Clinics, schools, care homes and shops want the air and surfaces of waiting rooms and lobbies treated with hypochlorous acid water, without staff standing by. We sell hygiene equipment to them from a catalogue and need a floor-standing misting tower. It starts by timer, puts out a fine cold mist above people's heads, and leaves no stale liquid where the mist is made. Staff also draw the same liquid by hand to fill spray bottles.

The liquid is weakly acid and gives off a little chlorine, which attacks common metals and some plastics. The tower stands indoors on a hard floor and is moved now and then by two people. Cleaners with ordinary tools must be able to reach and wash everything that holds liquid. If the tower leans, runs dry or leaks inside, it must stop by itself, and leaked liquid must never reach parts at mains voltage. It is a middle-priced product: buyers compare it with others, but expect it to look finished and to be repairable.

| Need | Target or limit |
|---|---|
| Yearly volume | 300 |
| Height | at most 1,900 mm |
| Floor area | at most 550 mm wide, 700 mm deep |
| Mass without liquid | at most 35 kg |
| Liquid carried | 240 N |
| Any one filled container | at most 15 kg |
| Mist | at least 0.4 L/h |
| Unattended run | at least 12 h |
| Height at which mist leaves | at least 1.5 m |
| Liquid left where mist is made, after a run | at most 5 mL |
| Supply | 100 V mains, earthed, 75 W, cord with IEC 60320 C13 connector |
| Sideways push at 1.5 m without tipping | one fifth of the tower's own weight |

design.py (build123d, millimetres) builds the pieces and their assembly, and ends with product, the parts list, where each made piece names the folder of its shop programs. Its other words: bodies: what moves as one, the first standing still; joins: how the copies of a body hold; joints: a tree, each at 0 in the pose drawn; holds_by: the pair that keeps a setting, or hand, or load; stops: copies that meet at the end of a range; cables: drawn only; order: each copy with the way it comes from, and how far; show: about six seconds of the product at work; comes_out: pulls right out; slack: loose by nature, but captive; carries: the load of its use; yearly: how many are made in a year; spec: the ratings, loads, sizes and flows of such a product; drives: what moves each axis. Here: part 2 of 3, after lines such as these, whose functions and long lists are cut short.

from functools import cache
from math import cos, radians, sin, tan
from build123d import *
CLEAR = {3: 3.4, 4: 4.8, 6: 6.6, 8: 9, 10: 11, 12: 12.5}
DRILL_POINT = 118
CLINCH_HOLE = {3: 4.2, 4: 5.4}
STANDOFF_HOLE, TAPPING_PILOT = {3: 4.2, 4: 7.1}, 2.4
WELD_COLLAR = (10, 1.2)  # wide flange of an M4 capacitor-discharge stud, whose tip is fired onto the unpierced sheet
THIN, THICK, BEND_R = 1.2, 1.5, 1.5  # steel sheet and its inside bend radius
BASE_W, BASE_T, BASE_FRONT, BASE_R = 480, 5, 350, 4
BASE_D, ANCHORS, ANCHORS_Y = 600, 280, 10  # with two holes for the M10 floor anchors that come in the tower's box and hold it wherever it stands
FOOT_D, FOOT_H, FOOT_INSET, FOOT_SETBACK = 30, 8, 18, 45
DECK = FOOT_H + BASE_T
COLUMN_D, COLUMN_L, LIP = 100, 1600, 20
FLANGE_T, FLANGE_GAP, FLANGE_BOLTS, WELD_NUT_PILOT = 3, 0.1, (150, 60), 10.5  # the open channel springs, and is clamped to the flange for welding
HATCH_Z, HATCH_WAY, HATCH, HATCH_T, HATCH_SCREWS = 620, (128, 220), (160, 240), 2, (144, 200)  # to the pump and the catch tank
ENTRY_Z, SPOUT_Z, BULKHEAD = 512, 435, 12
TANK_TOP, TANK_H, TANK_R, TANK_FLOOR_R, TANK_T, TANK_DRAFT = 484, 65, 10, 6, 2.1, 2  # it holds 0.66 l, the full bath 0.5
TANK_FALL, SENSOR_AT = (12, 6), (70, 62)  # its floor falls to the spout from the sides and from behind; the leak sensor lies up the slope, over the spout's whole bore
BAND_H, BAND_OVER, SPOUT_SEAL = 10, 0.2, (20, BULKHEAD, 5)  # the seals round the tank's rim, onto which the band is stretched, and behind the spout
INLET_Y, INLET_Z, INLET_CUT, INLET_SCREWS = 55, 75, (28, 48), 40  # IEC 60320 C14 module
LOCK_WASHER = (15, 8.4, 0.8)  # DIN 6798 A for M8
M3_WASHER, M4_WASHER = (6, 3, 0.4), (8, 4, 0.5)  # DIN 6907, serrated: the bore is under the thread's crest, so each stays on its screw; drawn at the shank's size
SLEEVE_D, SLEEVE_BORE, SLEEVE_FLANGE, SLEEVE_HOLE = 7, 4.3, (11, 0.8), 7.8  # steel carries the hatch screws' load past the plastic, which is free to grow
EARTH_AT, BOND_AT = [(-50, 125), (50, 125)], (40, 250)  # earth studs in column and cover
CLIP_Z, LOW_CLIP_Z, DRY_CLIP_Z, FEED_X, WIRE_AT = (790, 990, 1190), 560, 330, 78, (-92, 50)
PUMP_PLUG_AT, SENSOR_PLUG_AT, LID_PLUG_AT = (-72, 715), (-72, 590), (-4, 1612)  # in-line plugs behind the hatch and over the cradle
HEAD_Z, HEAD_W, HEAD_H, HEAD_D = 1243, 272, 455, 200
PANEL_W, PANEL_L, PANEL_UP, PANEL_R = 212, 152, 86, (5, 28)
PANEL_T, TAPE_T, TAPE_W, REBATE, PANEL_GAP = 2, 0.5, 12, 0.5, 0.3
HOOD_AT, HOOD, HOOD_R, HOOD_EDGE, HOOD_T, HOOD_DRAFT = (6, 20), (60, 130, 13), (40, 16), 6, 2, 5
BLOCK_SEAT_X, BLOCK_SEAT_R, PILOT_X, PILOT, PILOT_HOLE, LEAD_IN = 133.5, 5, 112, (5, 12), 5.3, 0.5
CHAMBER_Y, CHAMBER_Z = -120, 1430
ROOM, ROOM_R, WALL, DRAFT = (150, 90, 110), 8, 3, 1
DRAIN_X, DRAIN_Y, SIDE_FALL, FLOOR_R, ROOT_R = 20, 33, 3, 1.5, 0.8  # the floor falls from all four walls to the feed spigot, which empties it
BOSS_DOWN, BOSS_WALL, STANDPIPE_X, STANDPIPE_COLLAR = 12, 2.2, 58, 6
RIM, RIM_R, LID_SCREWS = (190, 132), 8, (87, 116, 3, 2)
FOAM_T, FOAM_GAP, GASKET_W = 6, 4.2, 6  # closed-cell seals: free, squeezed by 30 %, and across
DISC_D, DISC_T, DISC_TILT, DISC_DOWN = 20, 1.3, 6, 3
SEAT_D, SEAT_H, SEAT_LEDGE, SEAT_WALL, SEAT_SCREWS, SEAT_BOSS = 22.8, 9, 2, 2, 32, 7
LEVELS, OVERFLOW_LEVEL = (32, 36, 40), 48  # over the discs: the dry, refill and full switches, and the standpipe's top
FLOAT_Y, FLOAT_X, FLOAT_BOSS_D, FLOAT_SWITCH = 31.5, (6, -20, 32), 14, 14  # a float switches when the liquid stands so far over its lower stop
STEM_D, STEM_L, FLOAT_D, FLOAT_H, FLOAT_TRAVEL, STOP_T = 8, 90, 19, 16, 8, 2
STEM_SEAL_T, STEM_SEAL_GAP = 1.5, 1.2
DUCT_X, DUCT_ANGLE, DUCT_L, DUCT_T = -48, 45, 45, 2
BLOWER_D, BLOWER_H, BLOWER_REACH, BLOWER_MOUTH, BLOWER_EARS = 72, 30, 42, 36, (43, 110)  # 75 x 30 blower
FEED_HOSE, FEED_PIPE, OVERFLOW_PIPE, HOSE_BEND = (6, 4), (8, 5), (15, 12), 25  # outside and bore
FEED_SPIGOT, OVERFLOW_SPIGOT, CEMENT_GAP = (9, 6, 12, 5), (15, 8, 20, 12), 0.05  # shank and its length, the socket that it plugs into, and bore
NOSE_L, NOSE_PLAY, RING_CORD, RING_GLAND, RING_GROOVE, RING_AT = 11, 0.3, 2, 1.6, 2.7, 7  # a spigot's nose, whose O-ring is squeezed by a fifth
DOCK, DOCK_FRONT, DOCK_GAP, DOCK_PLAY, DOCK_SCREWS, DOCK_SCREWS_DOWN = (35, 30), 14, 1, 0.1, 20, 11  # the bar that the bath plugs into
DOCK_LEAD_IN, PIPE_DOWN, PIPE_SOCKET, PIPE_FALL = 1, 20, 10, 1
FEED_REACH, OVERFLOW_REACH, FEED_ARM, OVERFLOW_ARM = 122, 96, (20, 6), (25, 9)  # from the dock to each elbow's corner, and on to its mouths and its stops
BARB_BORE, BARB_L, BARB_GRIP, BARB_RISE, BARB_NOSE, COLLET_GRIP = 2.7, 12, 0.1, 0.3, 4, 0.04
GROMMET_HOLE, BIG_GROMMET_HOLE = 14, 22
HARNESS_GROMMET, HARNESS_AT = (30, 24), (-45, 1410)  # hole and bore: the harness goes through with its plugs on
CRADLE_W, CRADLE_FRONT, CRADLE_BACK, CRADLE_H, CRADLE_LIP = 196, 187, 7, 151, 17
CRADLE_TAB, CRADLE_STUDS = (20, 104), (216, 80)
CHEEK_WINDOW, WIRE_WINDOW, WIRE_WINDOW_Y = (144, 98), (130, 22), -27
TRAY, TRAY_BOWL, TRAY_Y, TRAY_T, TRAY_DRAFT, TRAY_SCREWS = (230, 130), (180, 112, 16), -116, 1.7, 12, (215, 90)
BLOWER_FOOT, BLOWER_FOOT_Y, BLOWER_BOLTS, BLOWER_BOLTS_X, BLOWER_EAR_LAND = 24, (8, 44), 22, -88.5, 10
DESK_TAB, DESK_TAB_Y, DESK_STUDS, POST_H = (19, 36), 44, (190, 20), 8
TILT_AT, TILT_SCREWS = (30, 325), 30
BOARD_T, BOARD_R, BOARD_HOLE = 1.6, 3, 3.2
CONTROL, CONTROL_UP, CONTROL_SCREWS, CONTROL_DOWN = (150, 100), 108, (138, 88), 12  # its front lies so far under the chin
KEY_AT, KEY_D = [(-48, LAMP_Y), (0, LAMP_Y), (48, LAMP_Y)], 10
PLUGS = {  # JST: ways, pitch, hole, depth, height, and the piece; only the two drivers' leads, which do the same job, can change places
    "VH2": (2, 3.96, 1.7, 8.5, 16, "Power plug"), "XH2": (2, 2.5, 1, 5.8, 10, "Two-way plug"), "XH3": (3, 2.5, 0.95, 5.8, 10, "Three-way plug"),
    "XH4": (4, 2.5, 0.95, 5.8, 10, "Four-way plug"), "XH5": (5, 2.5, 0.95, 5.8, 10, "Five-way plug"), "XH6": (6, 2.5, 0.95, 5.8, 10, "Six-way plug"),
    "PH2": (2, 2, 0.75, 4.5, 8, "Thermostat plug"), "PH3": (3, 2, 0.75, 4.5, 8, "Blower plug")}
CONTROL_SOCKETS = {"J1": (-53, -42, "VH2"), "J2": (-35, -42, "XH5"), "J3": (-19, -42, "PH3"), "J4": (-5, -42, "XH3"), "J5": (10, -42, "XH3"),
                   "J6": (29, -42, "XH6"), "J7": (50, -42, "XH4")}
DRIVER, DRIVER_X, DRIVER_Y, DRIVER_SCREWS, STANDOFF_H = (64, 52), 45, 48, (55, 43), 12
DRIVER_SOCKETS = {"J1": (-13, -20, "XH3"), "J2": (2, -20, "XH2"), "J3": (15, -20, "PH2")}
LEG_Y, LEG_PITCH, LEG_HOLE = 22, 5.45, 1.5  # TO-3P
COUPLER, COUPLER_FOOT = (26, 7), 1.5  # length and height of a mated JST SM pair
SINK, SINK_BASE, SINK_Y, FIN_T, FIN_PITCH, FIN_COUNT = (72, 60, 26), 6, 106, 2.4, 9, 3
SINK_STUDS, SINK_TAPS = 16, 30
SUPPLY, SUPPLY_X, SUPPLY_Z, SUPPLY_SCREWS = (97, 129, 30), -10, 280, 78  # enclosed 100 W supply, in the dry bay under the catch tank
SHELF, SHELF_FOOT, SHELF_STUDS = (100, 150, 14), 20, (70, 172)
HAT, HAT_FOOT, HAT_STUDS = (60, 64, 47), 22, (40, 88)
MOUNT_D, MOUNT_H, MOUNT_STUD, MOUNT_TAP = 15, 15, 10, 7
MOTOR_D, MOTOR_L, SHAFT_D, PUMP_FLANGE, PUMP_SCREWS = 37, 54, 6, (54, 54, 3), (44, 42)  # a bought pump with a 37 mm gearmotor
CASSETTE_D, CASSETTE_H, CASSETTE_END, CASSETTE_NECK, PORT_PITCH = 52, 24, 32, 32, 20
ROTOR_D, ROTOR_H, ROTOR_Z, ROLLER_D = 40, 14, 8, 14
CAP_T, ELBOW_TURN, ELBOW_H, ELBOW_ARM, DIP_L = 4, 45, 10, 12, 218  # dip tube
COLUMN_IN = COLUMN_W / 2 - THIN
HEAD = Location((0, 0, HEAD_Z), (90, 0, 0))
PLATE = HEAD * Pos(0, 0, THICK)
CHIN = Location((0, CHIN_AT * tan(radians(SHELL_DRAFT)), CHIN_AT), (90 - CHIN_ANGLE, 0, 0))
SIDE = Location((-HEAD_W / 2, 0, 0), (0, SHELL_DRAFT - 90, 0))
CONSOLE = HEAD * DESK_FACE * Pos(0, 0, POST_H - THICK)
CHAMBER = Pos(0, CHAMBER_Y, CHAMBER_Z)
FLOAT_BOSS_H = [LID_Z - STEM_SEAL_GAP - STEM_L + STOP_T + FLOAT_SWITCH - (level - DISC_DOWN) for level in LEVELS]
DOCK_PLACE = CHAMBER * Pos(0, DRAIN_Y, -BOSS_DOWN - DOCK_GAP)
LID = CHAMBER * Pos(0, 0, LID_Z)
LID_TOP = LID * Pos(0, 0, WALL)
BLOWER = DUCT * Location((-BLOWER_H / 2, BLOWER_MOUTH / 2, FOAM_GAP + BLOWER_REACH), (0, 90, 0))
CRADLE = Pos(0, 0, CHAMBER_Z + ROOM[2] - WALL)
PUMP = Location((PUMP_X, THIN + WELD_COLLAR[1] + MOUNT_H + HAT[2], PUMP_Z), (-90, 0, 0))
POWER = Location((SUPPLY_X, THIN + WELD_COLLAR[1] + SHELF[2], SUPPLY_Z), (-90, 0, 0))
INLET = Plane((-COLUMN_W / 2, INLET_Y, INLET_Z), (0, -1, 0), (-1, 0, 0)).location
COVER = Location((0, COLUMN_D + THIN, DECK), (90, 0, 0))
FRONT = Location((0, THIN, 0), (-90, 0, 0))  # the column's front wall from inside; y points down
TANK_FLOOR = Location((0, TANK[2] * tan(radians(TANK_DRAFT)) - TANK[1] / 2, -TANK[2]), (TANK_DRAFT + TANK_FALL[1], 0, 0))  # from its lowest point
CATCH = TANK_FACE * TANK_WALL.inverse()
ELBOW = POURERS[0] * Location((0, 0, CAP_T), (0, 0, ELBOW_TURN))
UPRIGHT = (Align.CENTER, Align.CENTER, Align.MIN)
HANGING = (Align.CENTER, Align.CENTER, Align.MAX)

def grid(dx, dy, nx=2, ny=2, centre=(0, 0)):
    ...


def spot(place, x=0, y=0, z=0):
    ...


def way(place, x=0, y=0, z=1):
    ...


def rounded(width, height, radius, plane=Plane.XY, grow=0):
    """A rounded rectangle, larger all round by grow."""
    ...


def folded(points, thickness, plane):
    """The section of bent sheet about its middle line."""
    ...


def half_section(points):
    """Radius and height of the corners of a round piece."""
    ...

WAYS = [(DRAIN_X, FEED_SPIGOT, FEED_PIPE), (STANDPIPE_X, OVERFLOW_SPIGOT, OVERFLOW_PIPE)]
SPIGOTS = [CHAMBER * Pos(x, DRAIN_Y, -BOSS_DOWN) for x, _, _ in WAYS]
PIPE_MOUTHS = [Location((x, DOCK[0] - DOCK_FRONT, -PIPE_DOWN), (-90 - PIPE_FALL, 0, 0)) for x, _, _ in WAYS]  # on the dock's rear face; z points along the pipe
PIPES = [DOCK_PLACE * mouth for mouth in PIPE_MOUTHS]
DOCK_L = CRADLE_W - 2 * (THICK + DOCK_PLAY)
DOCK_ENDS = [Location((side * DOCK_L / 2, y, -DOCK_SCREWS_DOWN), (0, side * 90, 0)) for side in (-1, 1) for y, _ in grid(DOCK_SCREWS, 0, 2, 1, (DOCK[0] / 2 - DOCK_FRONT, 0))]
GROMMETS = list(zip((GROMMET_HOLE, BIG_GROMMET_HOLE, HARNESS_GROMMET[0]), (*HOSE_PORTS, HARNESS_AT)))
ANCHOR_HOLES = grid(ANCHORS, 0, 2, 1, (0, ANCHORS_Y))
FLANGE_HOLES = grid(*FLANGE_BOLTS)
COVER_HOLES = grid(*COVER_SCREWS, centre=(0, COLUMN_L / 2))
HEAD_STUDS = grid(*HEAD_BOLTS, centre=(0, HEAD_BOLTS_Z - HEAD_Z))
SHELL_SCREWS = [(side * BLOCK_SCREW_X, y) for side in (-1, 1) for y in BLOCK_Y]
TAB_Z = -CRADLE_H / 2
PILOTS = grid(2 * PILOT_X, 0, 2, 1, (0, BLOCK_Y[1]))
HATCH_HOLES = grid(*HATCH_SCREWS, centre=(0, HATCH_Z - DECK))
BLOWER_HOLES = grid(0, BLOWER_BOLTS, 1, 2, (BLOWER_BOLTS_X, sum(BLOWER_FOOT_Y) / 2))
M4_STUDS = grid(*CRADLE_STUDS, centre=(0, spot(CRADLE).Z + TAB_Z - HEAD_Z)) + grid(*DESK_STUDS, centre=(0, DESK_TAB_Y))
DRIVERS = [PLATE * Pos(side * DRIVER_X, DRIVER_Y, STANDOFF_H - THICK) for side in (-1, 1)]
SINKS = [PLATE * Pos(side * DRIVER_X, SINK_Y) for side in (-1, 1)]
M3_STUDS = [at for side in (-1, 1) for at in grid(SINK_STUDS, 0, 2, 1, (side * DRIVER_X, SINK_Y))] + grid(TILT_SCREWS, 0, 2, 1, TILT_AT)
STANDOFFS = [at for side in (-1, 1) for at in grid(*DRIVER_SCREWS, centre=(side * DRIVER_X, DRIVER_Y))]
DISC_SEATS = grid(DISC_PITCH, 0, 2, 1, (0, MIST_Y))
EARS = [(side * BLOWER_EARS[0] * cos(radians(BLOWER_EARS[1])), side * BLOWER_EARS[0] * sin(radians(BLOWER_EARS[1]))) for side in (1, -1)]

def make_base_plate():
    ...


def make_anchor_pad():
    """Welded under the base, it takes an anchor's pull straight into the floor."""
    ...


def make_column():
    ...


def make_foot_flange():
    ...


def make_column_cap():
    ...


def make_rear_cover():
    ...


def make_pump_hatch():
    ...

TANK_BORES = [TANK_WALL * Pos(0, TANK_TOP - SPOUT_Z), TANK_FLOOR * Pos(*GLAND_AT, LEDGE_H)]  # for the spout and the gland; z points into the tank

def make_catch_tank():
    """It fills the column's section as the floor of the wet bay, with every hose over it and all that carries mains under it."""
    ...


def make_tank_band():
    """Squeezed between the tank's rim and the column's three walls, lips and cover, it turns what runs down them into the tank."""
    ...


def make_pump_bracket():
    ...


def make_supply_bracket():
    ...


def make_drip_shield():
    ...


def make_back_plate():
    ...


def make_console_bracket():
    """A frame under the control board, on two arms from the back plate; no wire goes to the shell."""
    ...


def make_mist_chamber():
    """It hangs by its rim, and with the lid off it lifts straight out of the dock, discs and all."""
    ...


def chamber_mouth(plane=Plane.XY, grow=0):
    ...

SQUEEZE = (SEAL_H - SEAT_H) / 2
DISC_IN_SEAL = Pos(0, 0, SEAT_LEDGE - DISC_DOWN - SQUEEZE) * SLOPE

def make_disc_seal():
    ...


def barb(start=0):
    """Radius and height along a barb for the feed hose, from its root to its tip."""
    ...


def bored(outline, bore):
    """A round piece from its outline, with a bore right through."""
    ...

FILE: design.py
def spigot(size):
    """A shank that is cemented into the chamber's floor, and under it a nose with a groove for its O-ring."""
    shank, length, socket, bore = size
    nose, root, low, high = (socket - NOSE_PLAY) / 2, socket / 2 - RING_GLAND, -RING_AT - RING_GROOVE / 2, -RING_AT + RING_GROOVE / 2
    return bored([(nose - LEAD_IN, -NOSE_L), (nose, LEAD_IN - NOSE_L), (nose, low), (root, low), (root, high), (nose, high), (nose, 0),
                  (shank / 2, 0), (shank / 2, length - LEAD_IN), (shank / 2 - LEAD_IN, length)], bore)


def make_feed_spigot():
    return spigot(FEED_SPIGOT)


def make_overflow_spigot():
    return spigot(OVERFLOW_SPIGOT)


STANDPIPE_L = OVERFLOW_LEVEL - DISC_DOWN + BOSS_DOWN - OVERFLOW_SPIGOT[1]


def make_standpipe():
    return ring(*OVERFLOW_PIPE, STANDPIPE_L)


def drilling(d, depth):
    """What a drill takes out down from z = 0: its full diameter to the depth, then its point."""
    with BuildPart() as hole:
        revolve(half_section([(0, 1), (d / 2, 1), (d / 2, -depth), (0, -depth - d / 2 / tan(radians(DRILL_POINT / 2)))]))
    return hole.part


DOCK_SOCKETS = [(Pos(x, 0), size[2], NOSE_L) for x, size, _ in WAYS]
DOCK_BORES = [*[(Pos(x, 0), size[3], PIPE_DOWN - 1) for x, size, _ in WAYS], *[(at, TAPPING_PILOT, PIPE_SOCKET) for at in DOCK_ENDS],
              *[(at, d, depth) for at, (_, _, pipe) in zip(PIPE_MOUTHS, WAYS) for d, depth in ((pipe[0] + 2 * CEMENT_GAP, PIPE_SOCKET), (pipe[1], DOCK[0] - DOCK_FRONT))]]


def make_dock():
    """A bar between the cradle's cheeks, over the drip tray: the bath's two spigots plug into its top, and the two pipes are cemented into its back. It slides out forwards with them, to be brushed."""
    with BuildPart() as dock:
        with Locations((0, -DOCK_FRONT)):
            Box(DOCK_L, *DOCK, align=(Align.CENTER, Align.MIN, Align.MAX))
        for at, d, depth in DOCK_SOCKETS + DOCK_BORES:
            with Locations(at):
                add(drilling(d, depth), mode=Mode.SUBTRACT)
        for at, d, _ in DOCK_SOCKETS:
            with Locations(at):
                Cone(d / 2, d / 2 + DOCK_LEAD_IN, DOCK_LEAD_IN, align=HANGING, mode=Mode.SUBTRACT)
    return dock.part


# Two pipes run from the dock through the back plate; their elbows lie in the column, over the catch tank.
FEED_PIPE_L, OVERFLOW_PIPE_L = FEED_REACH - FEED_ARM[1] + PIPE_SOCKET, OVERFLOW_REACH - OVERFLOW_ARM[1] + PIPE_SOCKET


def make_feed_pipe():
    return ring(*FEED_PIPE, FEED_PIPE_L)


def make_overflow_pipe():
    return ring(*OVERFLOW_PIPE, OVERFLOW_PIPE_L)


def make_cradle():
    x, top, sole, back = (CRADLE_W - THICK) / 2, -THICK / 2, THICK / 2 - CRADLE_H, -1.5 * THICK
    lip, tab = CRADLE_W / 2 + CRADLE_LIP, CRADLE_W / 2 + CRADLE_TAB[0]
    with BuildPart() as cradle:
        extrude(folded([(-lip, sole), (-x, sole), (-x, top), (x, top), (x, sole), (lip, sole)], THICK, Plane.XZ.offset(CRADLE_BACK)), CRADLE_FRONT - CRADLE_BACK, dir=(0, -1, 0))
        for side in (-1, 1):
            extrude(folded([(side * x, -CRADLE_BACK), (side * x, back), (side * tab, back)], THICK, Plane.XY.offset(TAB_Z)), CRADLE_TAB[1] / 2, both=True)
        extrude(chamber_mouth(Plane((0, CHAMBER_Y, 0)), WALL + ROOT_R), -THICK, mode=Mode.SUBTRACT)
        with Locations(*[CRADLE.inverse() * DOCK_PLACE * at for at in DOCK_ENDS]):
            Cylinder(CLEAR[3] / 2, 2 * THICK, align=UPRIGHT, mode=Mode.SUBTRACT)
        extrude(rounded(*WIRE_WINDOW, 6, Plane((0, WIRE_WINDOW_Y, 0))), -THICK, mode=Mode.SUBTRACT)
        extrude(rounded(*CHEEK_WINDOW, 12, Plane.YZ.shift_origin((0, -(CRADLE_FRONT + CRADLE_BACK) / 2, TAB_Z))), CRADLE_W, both=True, mode=Mode.SUBTRACT)
        with Locations(*grid(*LID_SCREWS, centre=(0, CHAMBER_Y))):
            Hole(CLINCH_HOLE[4] / 2, depth=THICK)
        with Locations(*grid(*TRAY_SCREWS, centre=(0, TRAY_Y))):
            Hole(CLINCH_HOLE[3] / 2)
        with Locations(Location((0, back, TAB_Z), (90, 0, 0))), Locations(*grid(*CRADLE_STUDS)):
            Cylinder(CLEAR[4] / 2, THICK, mode=Mode.SUBTRACT)
    return cradle.part


def tray_body(drop):
    """The tray's upper face, or drop under it its lower one, as a solid up to above the rim."""
    with BuildPart() as body:
        extrude(rounded(*TRAY_BOWL[:2], 16, Plane.XY.offset(-drop), drop), -TRAY_BOWL[2], taper=TRAY_DRAFT)
        fillet(body.edges().group_by(Axis.Z)[0], 5 + drop)
        with Locations((0, 0, -drop)):
            Box(*TRAY, 5 + drop, align=UPRIGHT)
        fillet([e for e in body.edges().group_by(Axis.Z)[-3] if abs(e.center().X) < TRAY[0] / 2 - 1 and abs(e.center().Y) < TRAY[1] / 2 - 1], 4 - drop)
    return body.part


def make_drip_tray():
    with BuildPart() as tray:
        add(tray_body(TRAY_T))
        add(tray_body(0), mode=Mode.SUBTRACT)
        with Locations(*grid(*TRAY_SCREWS)):
            Hole(CLEAR[3] / 2)
    return tray.part


def make_blower_bracket():
    """It stands on the lid, so that the blower lifts off with it when the bath is cleaned."""
    x, (near, far), land = DUCT_X - BLOWER_H / 2 - POST_H + THICK / 2, BLOWER_FOOT_Y, BLOWER_EAR_LAND
    rear, top = (spot(LID_TOP.inverse() * BLOWER, *ear) for ear in EARS)
    with BuildPart() as bracket:
        extrude(folded([(x - BLOWER_FOOT, THICK / 2), (x, THICK / 2), (x, top.Z + land)], THICK, Plane.XZ), rear.Y + land, dir=(0, 1, 0))
        with BuildSketch(Plane.YZ.offset(x)):
            Polygon((near, 0), (far, 0), (far, land), (rear.Y + land, rear.Z - land), (rear.Y + land, rear.Z + land), (top.Y + land, top.Z + land), (near, top.Z + land), align=None)
        extrude(amount=BLOWER_FOOT, both=True, mode=Mode.INTERSECT)
        with Locations(*[Location((x, ear.Y, ear.Z), (0, 90, 0)) for ear in (rear, top)]):
            Cylinder(STANDOFF_HOLE[4] / 2, THICK, mode=Mode.SUBTRACT)
        with Locations(*BLOWER_HOLES):
            Hole(CLINCH_HOLE[3] / 2)
    return bracket.part



def bare_board(size, screws, sockets, legs=()):
    with BuildPart() as board:
        extrude(rounded(*size, BOARD_R), BOARD_T)
        with Locations(*grid(*screws)):
            Hole(BOARD_HOLE / 2)
        for x, y, kind in sockets.values():
            ways, pitch, hole = PLUGS[kind][:3]
            with Locations(*grid(pitch, 0, ways, 1, (x, y))):
                Hole(hole / 2)
        for at in legs:
            with Locations(at):
                Hole(LEG_HOLE / 2)
    return board.part


def make_control_board():
    return bare_board(CONTROL, CONTROL_SCREWS, CONTROL_SOCKETS)


def make_driver_board():
    return bare_board(DRIVER, DRIVER_SCREWS, DRIVER_SOCKETS, grid(LEG_PITCH, 0, 3, 1, (0, LEG_Y)))


def sink_section():
    """Corners of the profile: fins at both sides, a land between them."""
    right = [(SINK[0] / 2, 0)]
    for k in range(FIN_COUNT):
        x = SINK[0] / 2 - k * FIN_PITCH
        right += [(x, SINK_BASE)] * bool(k) + [(x, SINK[2]), (x - FIN_T, SINK[2]), (x - FIN_T, SINK_BASE)]
    return right + [(-x, z) for x, z in right[::-1]]


def make_heat_sink():
    with BuildPart() as sink:
        extrude(half_section(sink_section()), SINK[1] / 2, both=True)
        with GridLocations(SINK_STUDS, 0, 2, 1):
            Hole(CLEAR[3] / 2)
        with GridLocations(0, SINK_TAPS, 1, 2):
            Hole(3 / 2)
    return sink.part



def make_gearmotor():
    """The pump's drive, with the flange that it is screwed on by."""
    with BuildPart() as motor:
        revolve(half_section([(0, -MOTOR_L), (16.5, -MOTOR_L), (16.5, -24), (MOTOR_D / 2, -24), (MOTOR_D / 2, 0), (0, 0)]))
        extrude(rounded(*PUMP_FLANGE[:2], 4), PUMP_FLANGE[2])
        with Locations((0, 0, PUMP_FLANGE[2])):
            Hole(SHAFT_D / 2 + 0.02, depth=PUMP_FLANGE[2] + 10)
        with Locations(*grid(*PUMP_SCREWS)):
            Hole(CLEAR[3] / 2)
        with Locations((-12, 0, -MOTOR_L)), GridLocations(0, 8, 1, 2):
            Box(3, 2, 3, align=HANGING)
    return motor.part


PORTS = [Location((CASSETTE_END, side * PORT_PITCH / 2, ROTOR_Z + ROTOR_H / 2), (0, 90, 0)) for side in (1, -1)]  # inlet, outlet


def make_pump_cassette():
    with BuildPart() as cassette:
        with BuildSketch(Plane.XY.offset(PUMP_FLANGE[2])):
            Circle(CASSETTE_D / 2)
            Rectangle(CASSETTE_END, CASSETTE_NECK, align=(Align.MIN, Align.CENTER))
        extrude(amount=CASSETTE_H)
        chamfer(cassette.edges().group_by(Axis.Z)[-1], 1)
        with Locations((0, 0, PUMP_FLANGE[2])):
            Box(12, CASSETTE_D + 6, CASSETTE_H - 8, align=UPRIGHT)
            Cylinder(ROTOR_D / 2 + 1, CASSETTE_H - 2, align=UPRIGHT, mode=Mode.SUBTRACT)
        with Locations(*PORTS):
            add(bored(barb(), BARB_BORE))
    return cassette.part


def make_rotor():
    with BuildPart() as rotor:
        with Locations((0, 0, -10)):
            Cylinder(SHAFT_D / 2 - 0.01, ROTOR_Z + 10, align=UPRIGHT)
        with Locations((0, 0, ROTOR_Z)):
            Cylinder(ROTOR_D / 2 - 2, 2, align=UPRIGHT)
            with PolarLocations((ROTOR_D - ROLLER_D) / 2, 3):
                Cylinder(ROLLER_D / 2, ROTOR_H, align=UPRIGHT)
    return rotor.part


def blower_scroll(wall):
    with BuildSketch(Plane.XY.offset(wall)) as scroll:
        Circle(BLOWER_D / 2 - wall)
        with Locations((0, -BLOWER_MOUTH / 2)):
            Rectangle(BLOWER_REACH + wall, BLOWER_MOUTH - 2 * wall, align=(Align.MIN, Align.CENTER))
    return scroll.sketch


def make_blower():
    with BuildPart() as case:
        extrude(blower_scroll(0), BLOWER_H)
        with BuildSketch():
            with Locations(Rot(0, 0, BLOWER_EARS[1])):
                SlotCenterToCenter(2 * BLOWER_EARS[0], 9)
        extrude(amount=BLOWER_H)
        extrude(blower_scroll(1.5), BLOWER_H - 3, mode=Mode.SUBTRACT)
        with Locations((0, 0, BLOWER_H)):
            Cylinder(24, 2, align=HANGING, mode=Mode.SUBTRACT)
        Cylinder(12, 12, align=UPRIGHT)
        with Locations((0, 0, 2)):
            Cylinder(1.52, 10, align=UPRIGHT, mode=Mode.SUBTRACT)
        with Locations(*EARS):
            Hole(4.5 / 2)
    return case.part


def make_blower_wheel():
    with BuildPart() as wheel:
        revolve(half_section([(0, 2), (1.5, 2), (1.5, 13), (13, 13), (13, 3), (28, 3), (28, 4), (14.5, 4), (14.5, 15), (0, 15)]))
        with BuildSketch(Plane.XY.offset(4)):
            with PolarLocations(24.5, 24):
                Rectangle(6, 0.8, rotation=-25)
        extrude(amount=22)
        revolve(half_section([(25, 25), (28, 25), (28, 26.5), (25, 26.5)]))
    return wheel.part


def make_piezo_disc():
    with BuildPart() as disc:
        Cylinder(DISC_D / 2, DISC_T, align=HANGING)
    return disc.part


FLOAT_REST, STEM_THREAD = STOP_T - STEM_L, 24


def make_float_stem():
    r, stop = STEM_D / 2, FLOAT_REST + FLOAT_H + FLOAT_TRAVEL
    with BuildPart() as stem:
        revolve(half_section([(0, -STEM_L), (6, -STEM_L), (6, FLOAT_REST), (r, FLOAT_REST), (r, stop), (6, stop), (6, stop + STOP_T), (r, stop + STOP_T), (r, STEM_THREAD), (0, STEM_THREAD)]))
        with BuildSketch():
            RegularPolygon(7, 6, major_radius=False)
        extrude(amount=-4)
    return stem.part


def ring(outside, bore, height):
    with BuildPart() as piece:
        Cylinder(outside / 2, height, align=UPRIGHT)
        Hole(bore / 2)
    return piece.part


def make_power_supply():
    with BuildPart() as supply:
        Box(*SUPPLY, align=UPRIGHT)
        with Locations((0, SUPPLY[1] / 2, 14)):
            Box(SUPPLY[0] - 4, 28, SUPPLY[2], align=UPRIGHT, mode=Mode.SUBTRACT)
        with Locations((0, SUPPLY[1] / 2 - 7, 14)), GridLocations(9.5, 0, 7, 1):
            Cylinder(3.2, 3, align=UPRIGHT)
        with Locations((0, -8, SUPPLY[2])), GridLocations(10, 34, 8, 3):
            Box(4, 26, 2, mode=Mode.SUBTRACT)
        with GridLocations(0, SUPPLY_SCREWS, 1, 2):
            Cylinder(3 / 2, 6, align=UPRIGHT, mode=Mode.SUBTRACT)
    return supply.part


SOCKET_Y, SOCKET_SIZE, SOCKET_GRIP, INLET_FLANGE, INLET_BODY = -12, (23, 16, 17), 0.04, 3, 26  # IEC 60320 C13 and C14


def make_mains_inlet():
    with BuildPart() as inlet:
        extrude(rounded(INLET_SCREWS + 10, INLET_CUT[1] + 10, 5), INLET_FLANGE)
        extrude(rounded(*INLET_CUT, 1.5, grow=-0.3), -INLET_BODY)
        with Locations((0, SOCKET_Y, INLET_FLANGE)):
            Box(*SOCKET_SIZE, align=HANGING, mode=Mode.SUBTRACT)
        with Locations((0, 2, INLET_FLANGE)):  # fuse drawer
            Box(22, 8, 1, align=UPRIGHT)
        with Locations(Location((0, 16, INLET_FLANGE), (0, 10, 0))):  # rocker
            Box(17, 11, 6)
        with Locations((0, 16, -INLET_BODY)), GridLocations(8, 0, 3, 1):
            Box(0.8, 4.8, 7, align=HANGING)
        with GridLocations(INLET_SCREWS, 0, 2, 1):
            Hole(CLEAR[3] / 2)
    return inlet.part


BOOT_FROM, BOOT_TO, BOOT_T, BOOT_STRETCH = 6, 42, 2, 0.75


def make_inlet_boot():
    """It is stretched over the inlet's body, and covers the tabs and their receptacles."""
    grip = -0.3 - BOOT_STRETCH
    with BuildPart() as boot:
        extrude(rounded(*INLET_CUT, 1.5, Plane.XY.offset(-BOOT_FROM), grip + BOOT_T), BOOT_FROM - BOOT_TO)
        extrude(rounded(*INLET_CUT, 1.5, grow=grip), BOOT_T - BOOT_TO, mode=Mode.SUBTRACT)
        with Locations((0, 16)), GridLocations(8, 0, 3, 1):
            Hole(1.3)
    return boot.part


def make_cord_connector():
    with BuildPart() as connector:
        Box(SOCKET_SIZE[0] + SOCKET_GRIP, SOCKET_SIZE[1] + SOCKET_GRIP, SOCKET_SIZE[2], align=HANGING)
        loft([rounded(27, 18, 4), rounded(25, 17, 5, Plane.XY.offset(24)), rounded(11, 11, 5, Plane.XY.offset(40))], ruled=True)
    return connector.part


def make_wall_plug():
    with BuildPart() as plug:
        extrude(rounded(30, 26, 6), 18)
        with Locations((-15, 0, 12)), GridLocations(0, 12.7, 1, 2):
            Box(32, 1.5, 6.3)
        with Locations(Location((-15, 0, 4), (0, -90, 0))):
            Cylinder(2.4, 20, align=UPRIGHT)
    return plug.part


def make_plug(kind):
    """A board header with its keyed plug in it."""
    ways, pitch, _, depth, height, _ = PLUGS[kind]
    width = (ways + 1) * pitch
    with BuildPart() as plug:
        Box(width, depth, 0.7 * height, align=UPRIGHT)
        Box(width - 1.6, depth - 1.7, height, align=UPRIGHT)
        with Locations((0, depth / 2 - 0.5, 0)), GridLocations(width - 3, 0, 2, 1):
            Box(0.8, 1, 0.9 * height, align=UPRIGHT)
        with GridLocations(pitch, 0, ways, 1):
            Box(pitch / 4, pitch / 4, 3.2, align=HANGING)
    return plug.part


def make_coupler(ways):
    """An in-line receptacle with its keyed, latched plug in it, on a self-adhesive foot; the wires run along y."""
    (length, height), width = COUPLER, (ways + 1) * PLUGS["XH2"][1]
    with BuildPart() as coupler:
        with Locations((0, -length / 2)):
            Box(width + 6, 0.6 * length, COUPLER_FOOT, align=(Align.CENTER, Align.MIN, Align.MIN))
            Box(width, 0.6 * length, COUPLER_FOOT + height, align=(Align.CENTER, Align.MIN, Align.MIN))
        with Locations((0, 0, COUPLER_FOOT + height / 2)):
            Box(width - 1.6, length, height - 1.6)
        with Locations((0, 3, COUPLER_FOOT + height - 1)):
            Box(4, 14, 2.5, align=UPRIGHT)
    return coupler.part


TAB_T, LEG_Z, LEG_REACH = 2.7, 2.6, SINK_Y - SINK_TAPS / 2 - DRIVER_Y - LEG_Y
TO_3P, TO_3P_HOLE, THERMAL_PAD = (15.6, 19.9, 4.8), 5, (20, 24, 0.25)  # the hole lies so far under the case's top edge


def legs(count, pitch, section, start, reach, rise):
    """They leave a case along -y and turn up at their ends."""
    width, half = section[0], section[1] / 2
    with BuildSketch(Plane.YZ) as leg:
        Polygon((-start, LEG_Z - half), (-start, LEG_Z + half), (half - reach, LEG_Z + half), (half - reach, LEG_Z + rise), (-half - reach, LEG_Z + rise), (-half - reach, LEG_Z - half), align=None)
    with BuildPart() as row:
        for x, _ in grid(pitch, 0, count, 1):
            extrude(leg.sketch.moved(Pos(x, 0)), width / 2, both=True)
    return row.part


def make_transistor():
    """A TO-3P case about its screw hole, which is insulated from the collector's plate."""
    with BuildPart() as case:
        with Locations((0, TO_3P_HOLE)):
            Box(*TO_3P, align=(Align.CENTER, Align.MAX, Align.MIN))
        add(legs(3, LEG_PITCH, (1.2, 0.6), TO_3P[1] - TO_3P_HOLE - 1, LEG_REACH, 5))
        Hole(1.6)
    return case.part


def make_thermal_pad():
    with BuildPart() as pad:
        with Locations((0, TO_3P_HOLE - TO_3P[1] / 2)):
            Box(*THERMAL_PAD, align=UPRIGHT)
        Hole(1.6)
    return pad.part


def make_thermostat():
    """An insulated TO-220 case about its screw hole."""
    with BuildPart() as case:
        with Locations((0, 3.2)):
            Box(10, 15.6, TAB_T, align=(Align.CENTER, Align.MAX, Align.MIN))
        with Locations((0, -3.4)):
            Box(10, 9, 4.5, align=(Align.CENTER, Align.MAX, Align.MIN))
        add(legs(2, 5.08, (0.8, 0.5), 12, 20, 2))
        Hole(1.6)
    return case.part


def make_tilt_switch():
    with BuildPart() as switch:
        with BuildSketch():
            SlotOverall(TILT_SCREWS + 9, 10)
            with GridLocations(TILT_SCREWS, 0, 2, 1):
                Circle(CLEAR[3] / 2, mode=Mode.SUBTRACT)
        extrude(amount=2)
        extrude(rounded(18, 24, 3), 16)
    return switch.part


def make_leak_sensor():
    with BuildPart() as sensor:
        extrude(rounded(22, 14, 3), 6)
        with GridLocations(10, 0, 2, 1):
            Box(3, 22, 1, align=UPRIGHT)
    return sensor.part


def make_grommet(hole, bore):
    r, lip = hole / 2, hole / 2 + 1.5
    with BuildPart() as grommet:
        revolve(half_section([(bore / 2, -2), (lip - 1, -2), (lip, 0), (r, 0), (r, THICK), (lip, THICK), (lip - 1, THICK + 2), (bore / 2, THICK + 2)]))
    return grommet.part


def make_rubber_mount():
    with BuildPart() as mount:
        Cylinder(MOUNT_D / 2, MOUNT_H, align=UPRIGHT)
        Cylinder(4 / 2, MOUNT_H + MOUNT_STUD, align=UPRIGHT)
        Cylinder(4 / 2, MOUNT_TAP, align=UPRIGHT, mode=Mode.SUBTRACT)
    return mount.part


SPOUT_SHANK, SPOUT_BORE, SPOUT_END = 14, 7, (0, 18, -12)


def make_overflow_spout():
    """A bulkhead elbow that drains the catch tank into a cup once its plug is pulled, and so leaves the leak sensor dry. z points into the column, y down."""
    with BuildPart() as spout:
        add(bored([(9, -2), (9, 0), (BULKHEAD / 2, 0), (BULKHEAD / 2, SPOUT_SHANK)], SPOUT_BORE))
        add(hose([(0, 0, -2), (0, 0, SPOUT_END[2]), SPOUT_END], (13, SPOUT_BORE), 8))
    return spout.part


def make_spout_plug():
    r = SPOUT_BORE / 2 + BARB_GRIP
    with BuildPart() as plug:
        revolve(half_section([(0, -8), (r - 0.6, -8), (r, -6), (r, 0), (6, 0), (6, 6), (0, 6)]))
    return plug.part


SHEATH_D = 5.5


def make_gland():
    """M12 x 1.5, closed on the 24 V cable; z = 0 is the face that seals on the tank."""
    with BuildPart() as gland:
        add(bored([(6, -8), (6, 5.5), (8.4, 5.5), (8.4, 16), (8, 17), (6, 22)], SHEATH_D))
        add(nut(BULKHEAD, 15, 3.5))
    return gland.part


UNION_OUT, UNION_IN, UNION_STOPS = 7, 20, (5, 8)


def make_entry_union():
    """A push-in bulkhead union: a pull on the outer hose ends in the column's wall; z points into the column."""
    with BuildPart() as union:
        add(bored([(5.5, -UNION_OUT), (5.5, -3), (7.5, -3), (7.5, 0), (BULKHEAD / 2, 0), (BULKHEAD / 2, UNION_IN - 3), (5.5, UNION_IN - 3), (5.5, UNION_IN)], FEED_HOSE[1]))
        for stop, side in zip(UNION_STOPS, (HANGING, UPRIGHT)):
            with Locations((0, 0, stop)):
                Cylinder((FEED_HOSE[0] - COLLET_GRIP) / 2, UNION_IN, align=side, mode=Mode.SUBTRACT)
    return union.part


def push_in_elbow(pipe, down, arms):
    """The pipe comes in along z, the hose leaves along y; a collet and an O-ring in each mouth grip and seal them."""
    arm, stop = arms
    with BuildPart() as elbow:
        with Locations((0, 0, -arm)):
            Cylinder(pipe[0] / 2 + 3.5, arm + pipe[0] / 2 + 3.5, align=UPRIGHT)
        with Locations(Rot(-90, 0, 0)):
            Cylinder(down[0] / 2 + 3, arm, align=UPRIGHT)
            Cylinder(down[1] / 2 - 0.2, arm, align=UPRIGHT, mode=Mode.SUBTRACT)
        Cylinder(pipe[1] / 2, 2 * stop, mode=Mode.SUBTRACT)
        for size, turn in ((pipe, Rot(180, 0, 0)), (down, Rot(-90, 0, 0))):
            with Locations(turn * Pos(0, 0, arm)):
                Hole((size[0] - COLLET_GRIP) / 2, depth=arm - stop)
    return elbow.part


DUCKBILL_SLEEVE, DUCKBILL_L = 12, 18


def make_duckbill():
    """It opens under 50 mm of water, and keeps the blown mist out of the column; its lips are drawn parted"""
    r = OVERFLOW_PIPE[0] / 2 - BARB_GRIP
    with BuildPart() as valve:
        Cylinder(r + 1.5, DUCKBILL_SLEEVE, align=UPRIGHT)
        loft([rounded(2 * r + 2, 2 * r + 2, r + 0.5), rounded(2 * r + 6, 3, 1.4, Plane.XY.offset(-DUCKBILL_L))], ruled=True)
        Cylinder(r, DUCKBILL_SLEEVE, align=UPRIGHT, mode=Mode.SUBTRACT)
        loft([rounded(2 * r - 2, 2 * r - 2, r - 1.5), rounded(2 * r + 3, 0.8, 0.3, Plane.XY.offset(-DUCKBILL_L))], ruled=True, mode=Mode.SUBTRACT)
    return valve.part


ELBOW_SHANK = 10

def make_pickup_elbow():
    with BuildPart() as elbow:
        revolve(half_section([(0, ELBOW_H + 6), (6.5, ELBOW_H + 6), (6.5, 3), (9, 3), (9, 0), (5, 0), (5, -ELBOW_SHANK),
                              *[(r, -z) for r, z in barb(ELBOW_SHANK)], (0, -ELBOW_SHANK - BARB_L)]))
        with Locations(Location((0, 0, ELBOW_H), (0, 90, 0))):
            add(bored([(5, 0), (5, ELBOW_ARM), *barb(ELBOW_ARM)], BARB_BORE))
            Cylinder(BARB_BORE / 2, ELBOW_ARM, align=UPRIGHT, mode=Mode.SUBTRACT)
        with Locations((0, 0, ELBOW_H + 2)):
            Cylinder(BARB_BORE / 2 + 0.1, 40, align=HANGING, mode=Mode.SUBTRACT)
    return elbow.part


def make_strainer():
    with BuildPart() as strainer:
        add(bored([(8, -22), (8, 0), *barb()], BARB_BORE))
        with Locations((0, 0, -2)):
            Cylinder(6.5, 18, align=HANGING, mode=Mode.SUBTRACT)
        with Locations((0, 0, -12)), PolarLocations(7, 10):
            Box(3, 0.8, 14, mode=Mode.SUBTRACT)
    return strainer.part


def hose_along(path, size):
    with BuildPart() as piece:
        with BuildSketch(Plane(path @ 0, z_dir=path % 0)):
            Circle(size[0] / 2)
            Circle(size[1] / 2, mode=Mode.SUBTRACT)
        sweep(path=path, is_frenet=True)
    return piece.part


def hose(corners, size, radius):
    with BuildLine() as path:
        FilletPolyline(*corners, radius=radius)
    return hose_along(path.wire(), size)


PUMP_PORTS = [PUMP * port for port in PORTS]
SPOUT, ENTRY = (Location((0, 0, z), (-90, 0, 0)) for z in (SPOUT_Z, ENTRY_Z))
FEED_ELBOW, OVERFLOW_ELBOW = PIPES[0] * Pos(0, 0, FEED_REACH), PIPES[1] * Pos(0, 0, OVERFLOW_REACH)
DROP = spot(OVERFLOW_ELBOW, y=3 * OVERFLOW_ARM[0])  # from here the overflow hose hangs plumb
DROP_END = Pos(DROP.X, DROP.Y, TANK_TOP + DUCKBILL_L)
ELBOW_END = ELBOW * Location((ELBOW_ARM, 0, ELBOW_H), (0, 90, 0))
SUCTION_SAG = [(-62, -228, 279), (-30, -165, 297), (0, -108, 334), (9, -70, 386), (5, -42, 440)]


def make_suction_hose():
    lead, r = spot(ELBOW_END, z=14), HOSE_BEND
    rise, mouth = spot(ENTRY, 0, r, -UNION_OUT - r), spot(ENTRY, z=-UNION_OUT)
    with BuildLine() as path:
        Line(spot(ELBOW_END), lead)
        Spline(lead, *SUCTION_SAG, rise, tangents=(way(ELBOW_END), (0, 0, 1)))
        TangentArc(rise, mouth, tangent=(0, 0, 1))
        Line(mouth, spot(ENTRY, z=UNION_STOPS[0]))
    return hose_along(path.wire(), FEED_HOSE)


def make_inner_hose():
    port = spot(PUMP_PORTS[0])
    x = port.X + 2 * HOSE_BEND
    return hose([spot(ENTRY, z=UNION_STOPS[1]), (0, port.Y, ENTRY_Z), (x, port.Y, LOW_CLIP_Z + 20), (x, port.Y, port.Z), port], FEED_HOSE, HOSE_BEND)


def make_feed_hose():
    port, turn = spot(PUMP_PORTS[1]), spot(FEED_ELBOW, y=3 * FEED_ARM[0])
    return hose([port, (FEED_X, port.Y, port.Z), (FEED_X, DROP.Y, CLIP_Z[0] - 25), (FEED_X, DROP.Y, CLIP_Z[-1] + 25), (FEED_X, turn.Y, CLIP_Z[-1] + 75), turn,
                 spot(FEED_ELBOW, y=FEED_ARM[1])], FEED_HOSE, HOSE_BEND)


def make_overflow_hose():
    """It falls straight from its elbow to the catch tank."""
    return hose([spot(OVERFLOW_ELBOW, y=OVERFLOW_ARM[1]), DROP, DROP_END.position], OVERFLOW_PIPE, 1000)


def make_small_clamp():
    """A spring band, which two fingers open."""
    r = FEED_HOSE[0] / 2 - BARB_GRIP
    with BuildPart() as clamp:
        Cylinder(r + 0.6, 5, align=UPRIGHT)
        with PolarLocations(r + 2, 2, 155, 100):
            Box(5, 0.6, 5, align=UPRIGHT)
        Hole(r)
    return clamp.part


def wall_clip(rings, depth):
    """A self-adhesive clip whose foot lies depth from its open rings: (y, bore) of each."""
    ys = [y for y, _ in rings]
    with BuildPart() as clip:
        with BuildSketch():
            with Locations((depth, (min(ys) + max(ys)) / 2)):
                Rectangle(1.5, max(ys) - min(ys) + 22, align=(Align.MAX, Align.CENTER))
            for y, bore in rings:
                with Locations((0, y)):
                    Circle(bore / 2 + 1.2)
                    Rectangle(depth, 3, align=(Align.MIN, Align.CENTER))
                    Circle(bore / 2, mode=Mode.SUBTRACT)
                    Rectangle(bore, 0.7 * bore, align=(Align.MAX, Align.CENTER), mode=Mode.SUBTRACT)
        extrude(amount=7, both=True)
    return clip.part


def make_ring_lug():
    with BuildPart() as lug:
        with BuildSketch():
            Circle(4.2)
            Rectangle(3.5, 15, align=(Align.CENTER, Align.MAX))
            Circle(2.15, mode=Mode.SUBTRACT)
        extrude(amount=0.8)
        with Locations((0, -11)):
            Box(3.5, 8, 3.5, align=UPRIGHT)
    return lug.part


# Standard parts

def screw(d, length, head):
    """A screw from the radii and heights of its head; it has a hexagon socket."""
    top = head[-1][1]
    with BuildPart() as piece:
        revolve(half_section([(0, -length), (0.39 * d, -length), (d / 2, 0.12 * d - length), (d / 2, 0), *head, (0, top)]))
        with BuildSketch(Plane.XY.offset(top)):
            RegularPolygon(0.31 * d, 6, major_radius=False)
        extrude(amount=-0.55 * top, mode=Mode.SUBTRACT)
    return piece.part


def button_screw(d, length):
    r, high = {3: 2.85, 4: 3.8, 8: 7}[d], 0.55 * d
    return screw(d, length, [(r, 0), (r, 0.15 * high), (0.9 * r, 0.4 * high), (0.42 * r, high)])


def cap_screw(d, length):
    r = {3: 2.75, 4: 3.5}[d]
    return screw(d, length, [(r, 0), (r, 0.9 * d), (0.9 * r, d)])


def make_tapping_screw():
    with BuildPart() as piece:
        revolve(half_section([(0, -9.5), (0.3, -9.5), (1.45, -7.2), (1.45, 0), (2.75, 0), (2.75, 1.4), (1.8, 2.4), (0, 2.4)]))
        with Locations((0, 0, 2.4)), PolarLocations(0, 2, angular_range=180):
            Box(3, 0.6, 1.3, align=HANGING, mode=Mode.SUBTRACT)
    return piece.part


def nut(d, flats, height, pilot=0):
    with BuildPart() as piece:
        with BuildSketch():
            RegularPolygon(flats / 2, 6, major_radius=False)
        extrude(amount=height)
        if pilot:
            Cylinder(pilot / 2, 1, align=HANGING)
        Hole(d / 2)
    return piece.part


def make_lock_nut():
    with BuildPart() as piece:
        with BuildSketch():
            RegularPolygon(7 / 2, 6, major_radius=False)
        extrude(amount=3.2)
        with Locations((0, 0, 3.2)):
            Cone(3.3, 2.8, 1.8, align=UPRIGHT)
        Hole(4 / 2)
    return piece.part


def clinch_nut(d):
    body, height = {3: (6.3, 1.5), 4: (7.9, 2)}[d]
    return bored([(CLINCH_HOLE[d] / 2, -0.9), (CLINCH_HOLE[d] / 2, 0), (body / 2, 0), (body / 2, height)], d)


def make_hatch_sleeve():
    """It stands on the rear cover, and its flange keeps the hatch."""
    r, top = SLEEVE_FLANGE[0] / 2, HATCH_T + SLEEVE_FLANGE[1]
    return bored([(SLEEVE_D / 2 - LEAD_IN / 2, 0), (SLEEVE_D / 2, LEAD_IN / 2), (SLEEVE_D / 2, HATCH_T), (r, HATCH_T), (r, top)], SLEEVE_BORE)


def pin(d, length):
    with BuildPart() as piece:
        Cylinder(d / 2, length, align=UPRIGHT)
        chamfer(piece.edges().filter_by(GeomType.CIRCLE).sort_by(Axis.Z)[-1], 0.1 * d)
    return piece.part


def make_pilot_pin():
    """Its knurl is pressed into the plate up to a low head."""
    with BuildPart() as piece:
        add(pin(*PILOT))
        Cylinder(PILOT[0] / 2 + 0.05, THICK, align=UPRIGHT)
        Cylinder(PILOT[0] / 2 + 1.25, 1, align=HANGING)
    return piece.part


def weld_stud(length):
    with BuildPart() as stud:
        add(pin(4, WELD_COLLAR[1] + length))
        Cylinder(WELD_COLLAR[0] / 2, WELD_COLLAR[1], align=UPRIGHT)
    return stud.part


def make_thumb_screw():
    with BuildPart() as piece:
        revolve(half_section([(0, -16), (1.55, -16), (2, -15.5), (2, 0), (4, 0), (4, 6), (8, 6), (8, 9), (7.5, 9.5), (0, 9.5)]))
    return piece.part


def o_ring(size):
    """For a spigot: it is stretched by 0.3 into the groove."""
    bore = size[2] - 2 * RING_GLAND - 0.3
    with BuildPart() as piece:
        Torus((bore + RING_CORD) / 2, RING_CORD / 2)
    return piece.part


def make_foot():
    with BuildPart() as foot:
        Cone(0.42 * FOOT_D, FOOT_D / 2, FOOT_H, align=HANGING)
    return foot.part


# Places of the fasteners and small parts

FLIP = Rot(180, 0, 0)
EARTHS = [FRONT * Pos(x, -z) for x, z in EARTH_AT] + [COVER * Pos(BOND_AT[0], BOND_AT[1] - DECK, THIN)]
FEET = [(side * (BASE_W / 2 - FOOT_INSET), y - BASE_FRONT) for side in (-1, 1) for y in (FOOT_SETBACK, BASE_D - FOOT_INSET)]
FLANGE = Pos(0, COLUMN_D / 2, DECK)
STEMS = [LID * Pos(x, FLOAT_Y, -height - STEM_SEAL_GAP) for x, height in zip(FLOAT_X, FLOAT_BOSS_H)]
SEALS = [CHAMBER * Pos(x, y, SQUEEZE - SEAT_LEDGE) for x, y in DISC_SEATS]
TRAY_PLACE = CRADLE * Pos(0, TRAY_Y, -CRADLE_H)
LEAK_SENSORS = [TRAY_PLACE * Pos(70, 4, -TRAY_BOWL[2]), CATCH * TANK_FLOOR * Rot(0, -TANK_FALL[0], 0) * Pos(*SENSOR_AT, TANK_T)]
GLAND = CATCH * TANK_BORES[1] * Pos(0, 0, TANK_T)
PUMP_PLUG, SENSOR_PLUG = (FRONT * Pos(x, -z) for x, z in (PUMP_PLUG_AT, SENSOR_PLUG_AT))
LID_PLUG = PLATE * Pos(LID_PLUG_AT[0], LID_PLUG_AT[1] - HEAD_Z)
GROMMET_PLACES = [Location((x, 0, z), (90, 0, 0)) for _, (x, z) in GROMMETS]
TILT_SWITCH = PLATE * Pos(*TILT_AT)
TRANSISTORS = [sink * Pos(0, -SINK_TAPS / 2, SINK_BASE + THERMAL_PAD[2]) for sink in SINKS]
THERMOSTATS = [sink * Location((0, SINK_TAPS / 2, SINK_BASE), (0, 0, 180)) for sink in SINKS]
BLOCKS = [HEAD * Location((x, y, THICK), (0, 0, 0 if x > 0 else 180)) for x, y in SHELL_SCREWS]
PANEL = HEAD * CHIN * Pos(0, PANEL_UP, -REBATE)
HOOD_PLACE = HEAD * SIDE * Pos(*HOOD_AT)
DIP_TOP = ELBOW * Pos(0, 0, -ELBOW_SHANK)
CONNECTOR = INLET * Pos(0, SOCKET_Y, INLET_FLANGE)
WALL_PLUG = Location((-330, 170, 0), (0, 0, -35))
KEY_H = CONTROL_DOWN - REBATE + TAPE_T
SOCKET = {name: CONSOLE * Pos(x, y) * FLIP for name, (x, y, _) in CONTROL_SOCKETS.items()}
DRIVER_SOCKET = [{name: board * Pos(x, y, BOARD_T) for name, (x, y, _) in DRIVER_SOCKETS.items()} for board in DRIVERS]
SMALL_CLAMPS = [at * Pos(0, 0, 1) for at in (*PUMP_PORTS, ELBOW_END)]


def each(frame, points, z=0, turn=Rot()):
    return [frame * Pos(x, y, z) * turn for x, y in points]


def sockets(kind):
    """Places of the plugs of one kind: the control board's, then the drivers'."""
    return [SOCKET[n] for n, at in CONTROL_SOCKETS.items() if at[2] == kind] + [board[n] for board in DRIVER_SOCKET for n, at in DRIVER_SOCKETS.items() if at[2] == kind]


def placed(piece, places):
    return [place * piece for place in places]


if __name__ == "__main__":
    nut_m3, nut_m4, clinch_m3, clinch_m4, tapping = nut(3, 5.5, 2.4), nut(4, 7, 3.2), clinch_nut(3), clinch_nut(4), make_tapping_screw()
    assembly = Compound(children=[
        Pos(0, 0, FOOT_H) * make_base_plate(),  # Base plate-1
        *placed(make_foot(), each(Pos(), FEET, FOOT_H)),  # Foot
        *placed(make_anchor_pad(), each(Pos(), ANCHOR_HOLES, FOOT_H, FLIP)),  # Anchor pad
        Pos(0, 0, DECK) * make_column(),  # Column-1
        FLANGE * make_foot_flange(),  # Foot flange-1
        *placed(nut(8, 14, 6.5, WELD_NUT_PILOT), each(FLANGE, FLANGE_HOLES, FLANGE_T)),  # Weld nut
        FLANGE * Pos(0, 0, COLUMN_L - THIN) * make_column_cap(),  # Column cap-1
        *placed(ring(*LOCK_WASHER), each(FLANGE, FLANGE_HOLES, -BASE_T, FLIP)),  # Lock washer
        *placed(button_screw(8, 16), each(FLANGE, FLANGE_HOLES, -BASE_T - LOCK_WASHER[2], FLIP)),  # Column bolt
        *placed(clinch_m4, each(COVER, COVER_HOLES, 2 * THIN)),  # Cover nut
        COVER * make_rear_cover(),  # Rear cover-1
        *placed(ring(*M4_WASHER), each(COVER, COVER_HOLES, 0, FLIP)),  # Cover washer
        *placed(button_screw(4, 8), each(COVER, COVER_HOLES, -M4_WASHER[2], FLIP)),  # Cover screw
        *placed(clinch_m4, each(COVER, HATCH_HOLES, THIN)),  # Hatch nut
        COVER * Pos(0, HATCH_Z - DECK, -HATCH_T) * make_pump_hatch(),  # Pump hatch-1
        *placed(make_hatch_sleeve(), each(COVER, HATCH_HOLES, 0, FLIP)),  # Hatch sleeve
        *placed(ring(*M4_WASHER), each(COVER, HATCH_HOLES, -HATCH_T - SLEEVE_FLANGE[1], FLIP)),  # Hatch washer
        *placed(button_screw(4, 8), each(COVER, HATCH_HOLES, -HATCH_T - SLEEVE_FLANGE[1] - M4_WASHER[2], FLIP)),  # Hatch screw
        ENTRY * make_entry_union(),  # Entry union-1
        ENTRY * Pos(0, 0, THIN) * nut(BULKHEAD, 16, 5),  # Entry nut-1
        CATCH * make_catch_tank(),  # Catch tank-1
        Pos(0, COLUMN_D / 2, TANK_TOP - BAND_H) * make_tank_band(),  # Tank band-1
        GLAND * make_gland(),  # Gland-1
        GLAND * Pos(0, 0, -TANK_T) * FLIP * nut(BULKHEAD, 17, 5),  # Gland nut-1
        SPOUT * make_overflow_spout(),  # Overflow spout-1
        SPOUT * Pos(0, 0, THIN + (FOAM_GAP - SPOUT_SEAL[2]) / 2) * ring(*SPOUT_SEAL),  # Spout seal-1
        SPOUT * Pos(0, 0, THIN + FOAM_GAP + TANK_T) * nut(BULKHEAD, 16, 5),  # Spout nut-1
        SPOUT * Location(SPOUT_END, (-90, 0, 0)) * make_spout_plug(),  # Spout plug-1
        *placed(wall_clip([(DROP.X, OVERFLOW_PIPE[0]), (FEED_X, FEED_HOSE[0])], DROP.Y - THIN), [Location((0, DROP.Y, z), (0, 0, -90)) for z in (LOW_CLIP_Z, *CLIP_Z)]),  # Hose clip
        *placed(wall_clip([(0, 14)], COLUMN_IN + WIRE_AT[0]), [Location((*WIRE_AT, z), (0, 0, 180)) for z in (DRY_CLIP_Z, LOW_CLIP_Z, *CLIP_Z)]),  # Wire clip
        PUMP_PLUG * make_coupler(2),  # Pump plug-1
        SENSOR_PLUG * make_coupler(3),  # Sensor plug-1

        *placed(clinch_m3, each(INLET, grid(INLET_SCREWS, 0, 2, 1), -THIN, FLIP)),  # Inlet nut
        INLET * make_mains_inlet(),  # Mains inlet-1
        *placed(button_screw(3, 8), each(INLET, grid(INLET_SCREWS, 0, 2, 1), INLET_FLANGE)),  # Inlet screw
        INLET * make_inlet_boot(),  # Inlet boot-1
        CONNECTOR * make_cord_connector(),  # Cord connector-1
        WALL_PLUG * make_wall_plug(),  # Wall plug-1
        *placed(weld_stud(10), EARTHS),  # Earth stud
        *placed(make_ring_lug(), [at * Pos(0, 0, WELD_COLLAR[1]) for at in EARTHS]),  # Earth lug
        *placed(nut_m4, [at * Pos(0, 0, WELD_COLLAR[1] + 0.8) for at in EARTHS]),  # Earth nut
        *placed(weld_stud(10), each(POWER, grid(*SHELF_STUDS), -SHELF[2] - WELD_COLLAR[1])),  # Supply stud
        POWER * make_supply_bracket(),  # Supply bracket-1
        POWER * make_power_supply(),  # Power supply-1
        *placed(ring(*M3_WASHER), each(POWER, grid(0, SUPPLY_SCREWS, 1, 2), -THICK, FLIP)),  # Supply washer
        *placed(button_screw(3, 6), each(POWER, grid(0, SUPPLY_SCREWS, 1, 2), -THICK - M3_WASHER[2], FLIP)),  # Supply screw
        POWER * Pos(0, -SHELF_STUDS[1] / 2, THICK - SHELF[2]) * make_drip_shield(),  # Drip shield-1
        *placed(nut_m4, [POWER * Pos(x, y, THICK * (2 if y < 0 else 1) - SHELF[2]) for x, y in grid(*SHELF_STUDS)]),  # Supply nut

        *placed(weld_stud(6), each(PUMP, grid(*HAT_STUDS), -HAT[2] - MOUNT_H - WELD_COLLAR[1])),  # Mount stud
        *placed(make_rubber_mount(), each(PUMP, grid(*HAT_STUDS), -HAT[2] - MOUNT_H)),  # Rubber mount
        PUMP * make_pump_bracket(),  # Pump bracket-1
        *placed(make_lock_nut(), each(PUMP, grid(*HAT_STUDS), THICK - HAT[2])),  # Pump nut
        *placed(clinch_m3, each(PUMP, grid(*PUMP_SCREWS), -THICK, FLIP)),  # Motor nut
        PUMP * make_gearmotor(),  # Gearmotor-1
        PUMP * make_rotor(),  # Rotor-1
        PUMP * make_pump_cassette(),  # Pump cassette-1
        *placed(button_screw(3, 8), each(PUMP, grid(*PUMP_SCREWS), PUMP_FLANGE[2])),  # Motor screw

        HEAD * make_back_plate(),  # Back plate-1
        *placed(pin(6, 12), each(PLATE, HEAD_STUDS, 0, FLIP)),  # Head stud
        *placed(ring(12, 6.4, 1.6), each(HEAD, HEAD_STUDS, -THIN, FLIP)),  # Head washer
        *placed(nut(6, 10, 5.2), each(HEAD, HEAD_STUDS, -THIN - 1.6, FLIP)),  # Head nut
        *placed(pin(4, 10), each(HEAD, M4_STUDS)),  # Bracket stud
        *placed(nut_m4, each(PLATE, M4_STUDS, THICK)),  # Bracket nut
        *placed(pin(3, 12), each(HEAD, M3_STUDS)),  # Small stud
        *placed(nut_m3, each(PLATE, M3_STUDS[:4], SINK_BASE) + each(PLATE, M3_STUDS[4:], 2)),  # Small nut
        *placed(ring(STANDOFF_HOLE[3], 3, STANDOFF_H), each(HEAD, STANDOFFS)),  # Standoff
        *placed(make_pilot_pin(), each(HEAD, PILOTS)),  # Pilot pin
        GROMMET_PLACES[0] * make_grommet(GROMMET_HOLE, FEED_PIPE[0]),  # Small grommet-1
        GROMMET_PLACES[1] * make_grommet(BIG_GROMMET_HOLE, OVERFLOW_PIPE[0]),  # Large grommet-1
        GROMMET_PLACES[2] * make_grommet(*HARNESS_GROMMET),  # Harness grommet-1
        LID_PLUG * make_coupler(9),  # Lid plug-1
        *placed(make_heat_sink(), SINKS),  # Heat sink
        *placed(make_thermal_pad(), [at * Pos(0, 0, -THERMAL_PAD[2]) for at in TRANSISTORS]),  # Thermal pad
        *placed(make_transistor(), TRANSISTORS),  # Transistor
        *placed(button_screw(3, 10), [at * Pos(0, 0, TO_3P[2]) for at in TRANSISTORS]),  # Transistor screw
        *placed(make_thermostat(), THERMOSTATS),  # Thermostat
        *placed(button_screw(3, 8), [at * Pos(0, 0, TAB_T) for at in THERMOSTATS]),  # Sink screw
        *placed(make_driver_board(), DRIVERS),  # Driver board
        *placed(button_screw(3, 6), each(HEAD, STANDOFFS, STANDOFF_H + BOARD_T)),  # Driver screw
        TILT_SWITCH * make_tilt_switch(),  # Tilt switch-1
        HEAD * make_console_bracket(),  # Console bracket-1
        *placed(ring(STANDOFF_HOLE[3], 3, POST_H), each(CONSOLE, grid(*CONTROL_SCREWS), -POST_H)),  # Board post
        CONSOLE * make_control_board(),  # Control board-1
        *placed(button_screw(3, 6), each(CONSOLE, grid(*CONTROL_SCREWS), BOARD_T)),  # Board screw
        *placed(ring(KEY_D, KEY_D - 1, KEY_H), each(CONSOLE, KEY_AT, BOARD_T)),  # Key spring
        *placed(make_plug("VH2"), sockets("VH2")),  # Power plug
        *placed(make_plug("XH2"), sockets("XH2")),  # Two-way plug
        *placed(make_plug("XH3"), sockets("XH3")),  # Three-way plug
        *placed(make_plug("XH4"), sockets("XH4")),  # Four-way plug
        *placed(make_plug("XH5"), sockets("XH5")),  # Five-way plug
        *placed(make_plug("XH6"), sockets("XH6")),  # Six-way plug
        *placed(make_plug("PH2"), sockets("PH2")),  # Thermostat plug
        *placed(make_plug("PH3"), sockets("PH3")),  # Blower plug

        LID_TOP * make_blower_bracket(),  # Blower bracket-1
        *placed(clinch_m3, each(LID_TOP, BLOWER_HOLES, THICK)),  # Blower nut
        *placed(button_screw(3, 8), each(LID, BLOWER_HOLES, 0, FLIP)),  # Bracket screw
        *placed(ring(STANDOFF_HOLE[4], 4, POST_H), each(BLOWER, EARS, -POST_H)),  # Blower post
        BLOWER * make_blower(),  # Blower-1
        BLOWER * make_blower_wheel(),  # Blower wheel-1
        *placed(cap_screw(4, 35), each(BLOWER, EARS, BLOWER_H)),  # Blower screw

        CRADLE * make_cradle(),  # Cradle-1
        *placed(clinch_m4, each(CRADLE * Pos(0, CHAMBER_Y), grid(*LID_SCREWS), -THICK, FLIP)),  # Lid nut
        *placed(clinch_m3, each(TRAY_PLACE, grid(*TRAY_SCREWS), THICK)),  # Tray nut
        CHAMBER * make_mist_chamber(),  # Mist chamber-1
        SPIGOTS[0] * make_feed_spigot(),  # Feed spigot-1
        SPIGOTS[1] * make_overflow_spigot(),  # Overflow spigot-1
        SPIGOTS[0] * Pos(0, 0, -RING_AT) * o_ring(FEED_SPIGOT),  # Feed O-ring-1
        SPIGOTS[1] * Pos(0, 0, -RING_AT) * o_ring(OVERFLOW_SPIGOT),  # Overflow O-ring-1
        SPIGOTS[1] * Pos(0, 0, OVERFLOW_SPIGOT[1]) * make_standpipe(),  # Standpipe-1
        DOCK_PLACE * make_dock(),  # Dock-1
        *placed(tapping, [DOCK_PLACE * at * Pos(0, 0, DOCK_PLAY + THICK) for at in DOCK_ENDS]),  # Dock screw
        PIPES[0] * Pos(0, 0, -PIPE_SOCKET) * make_feed_pipe(),  # Feed pipe-1
        PIPES[1] * Pos(0, 0, -PIPE_SOCKET) * make_overflow_pipe(),  # Overflow pipe-1
        *placed(make_disc_seal(), SEALS),  # Disc seal
        *placed(make_piezo_disc(), [seal * DISC_IN_SEAL for seal in SEALS]),  # Piezo disc
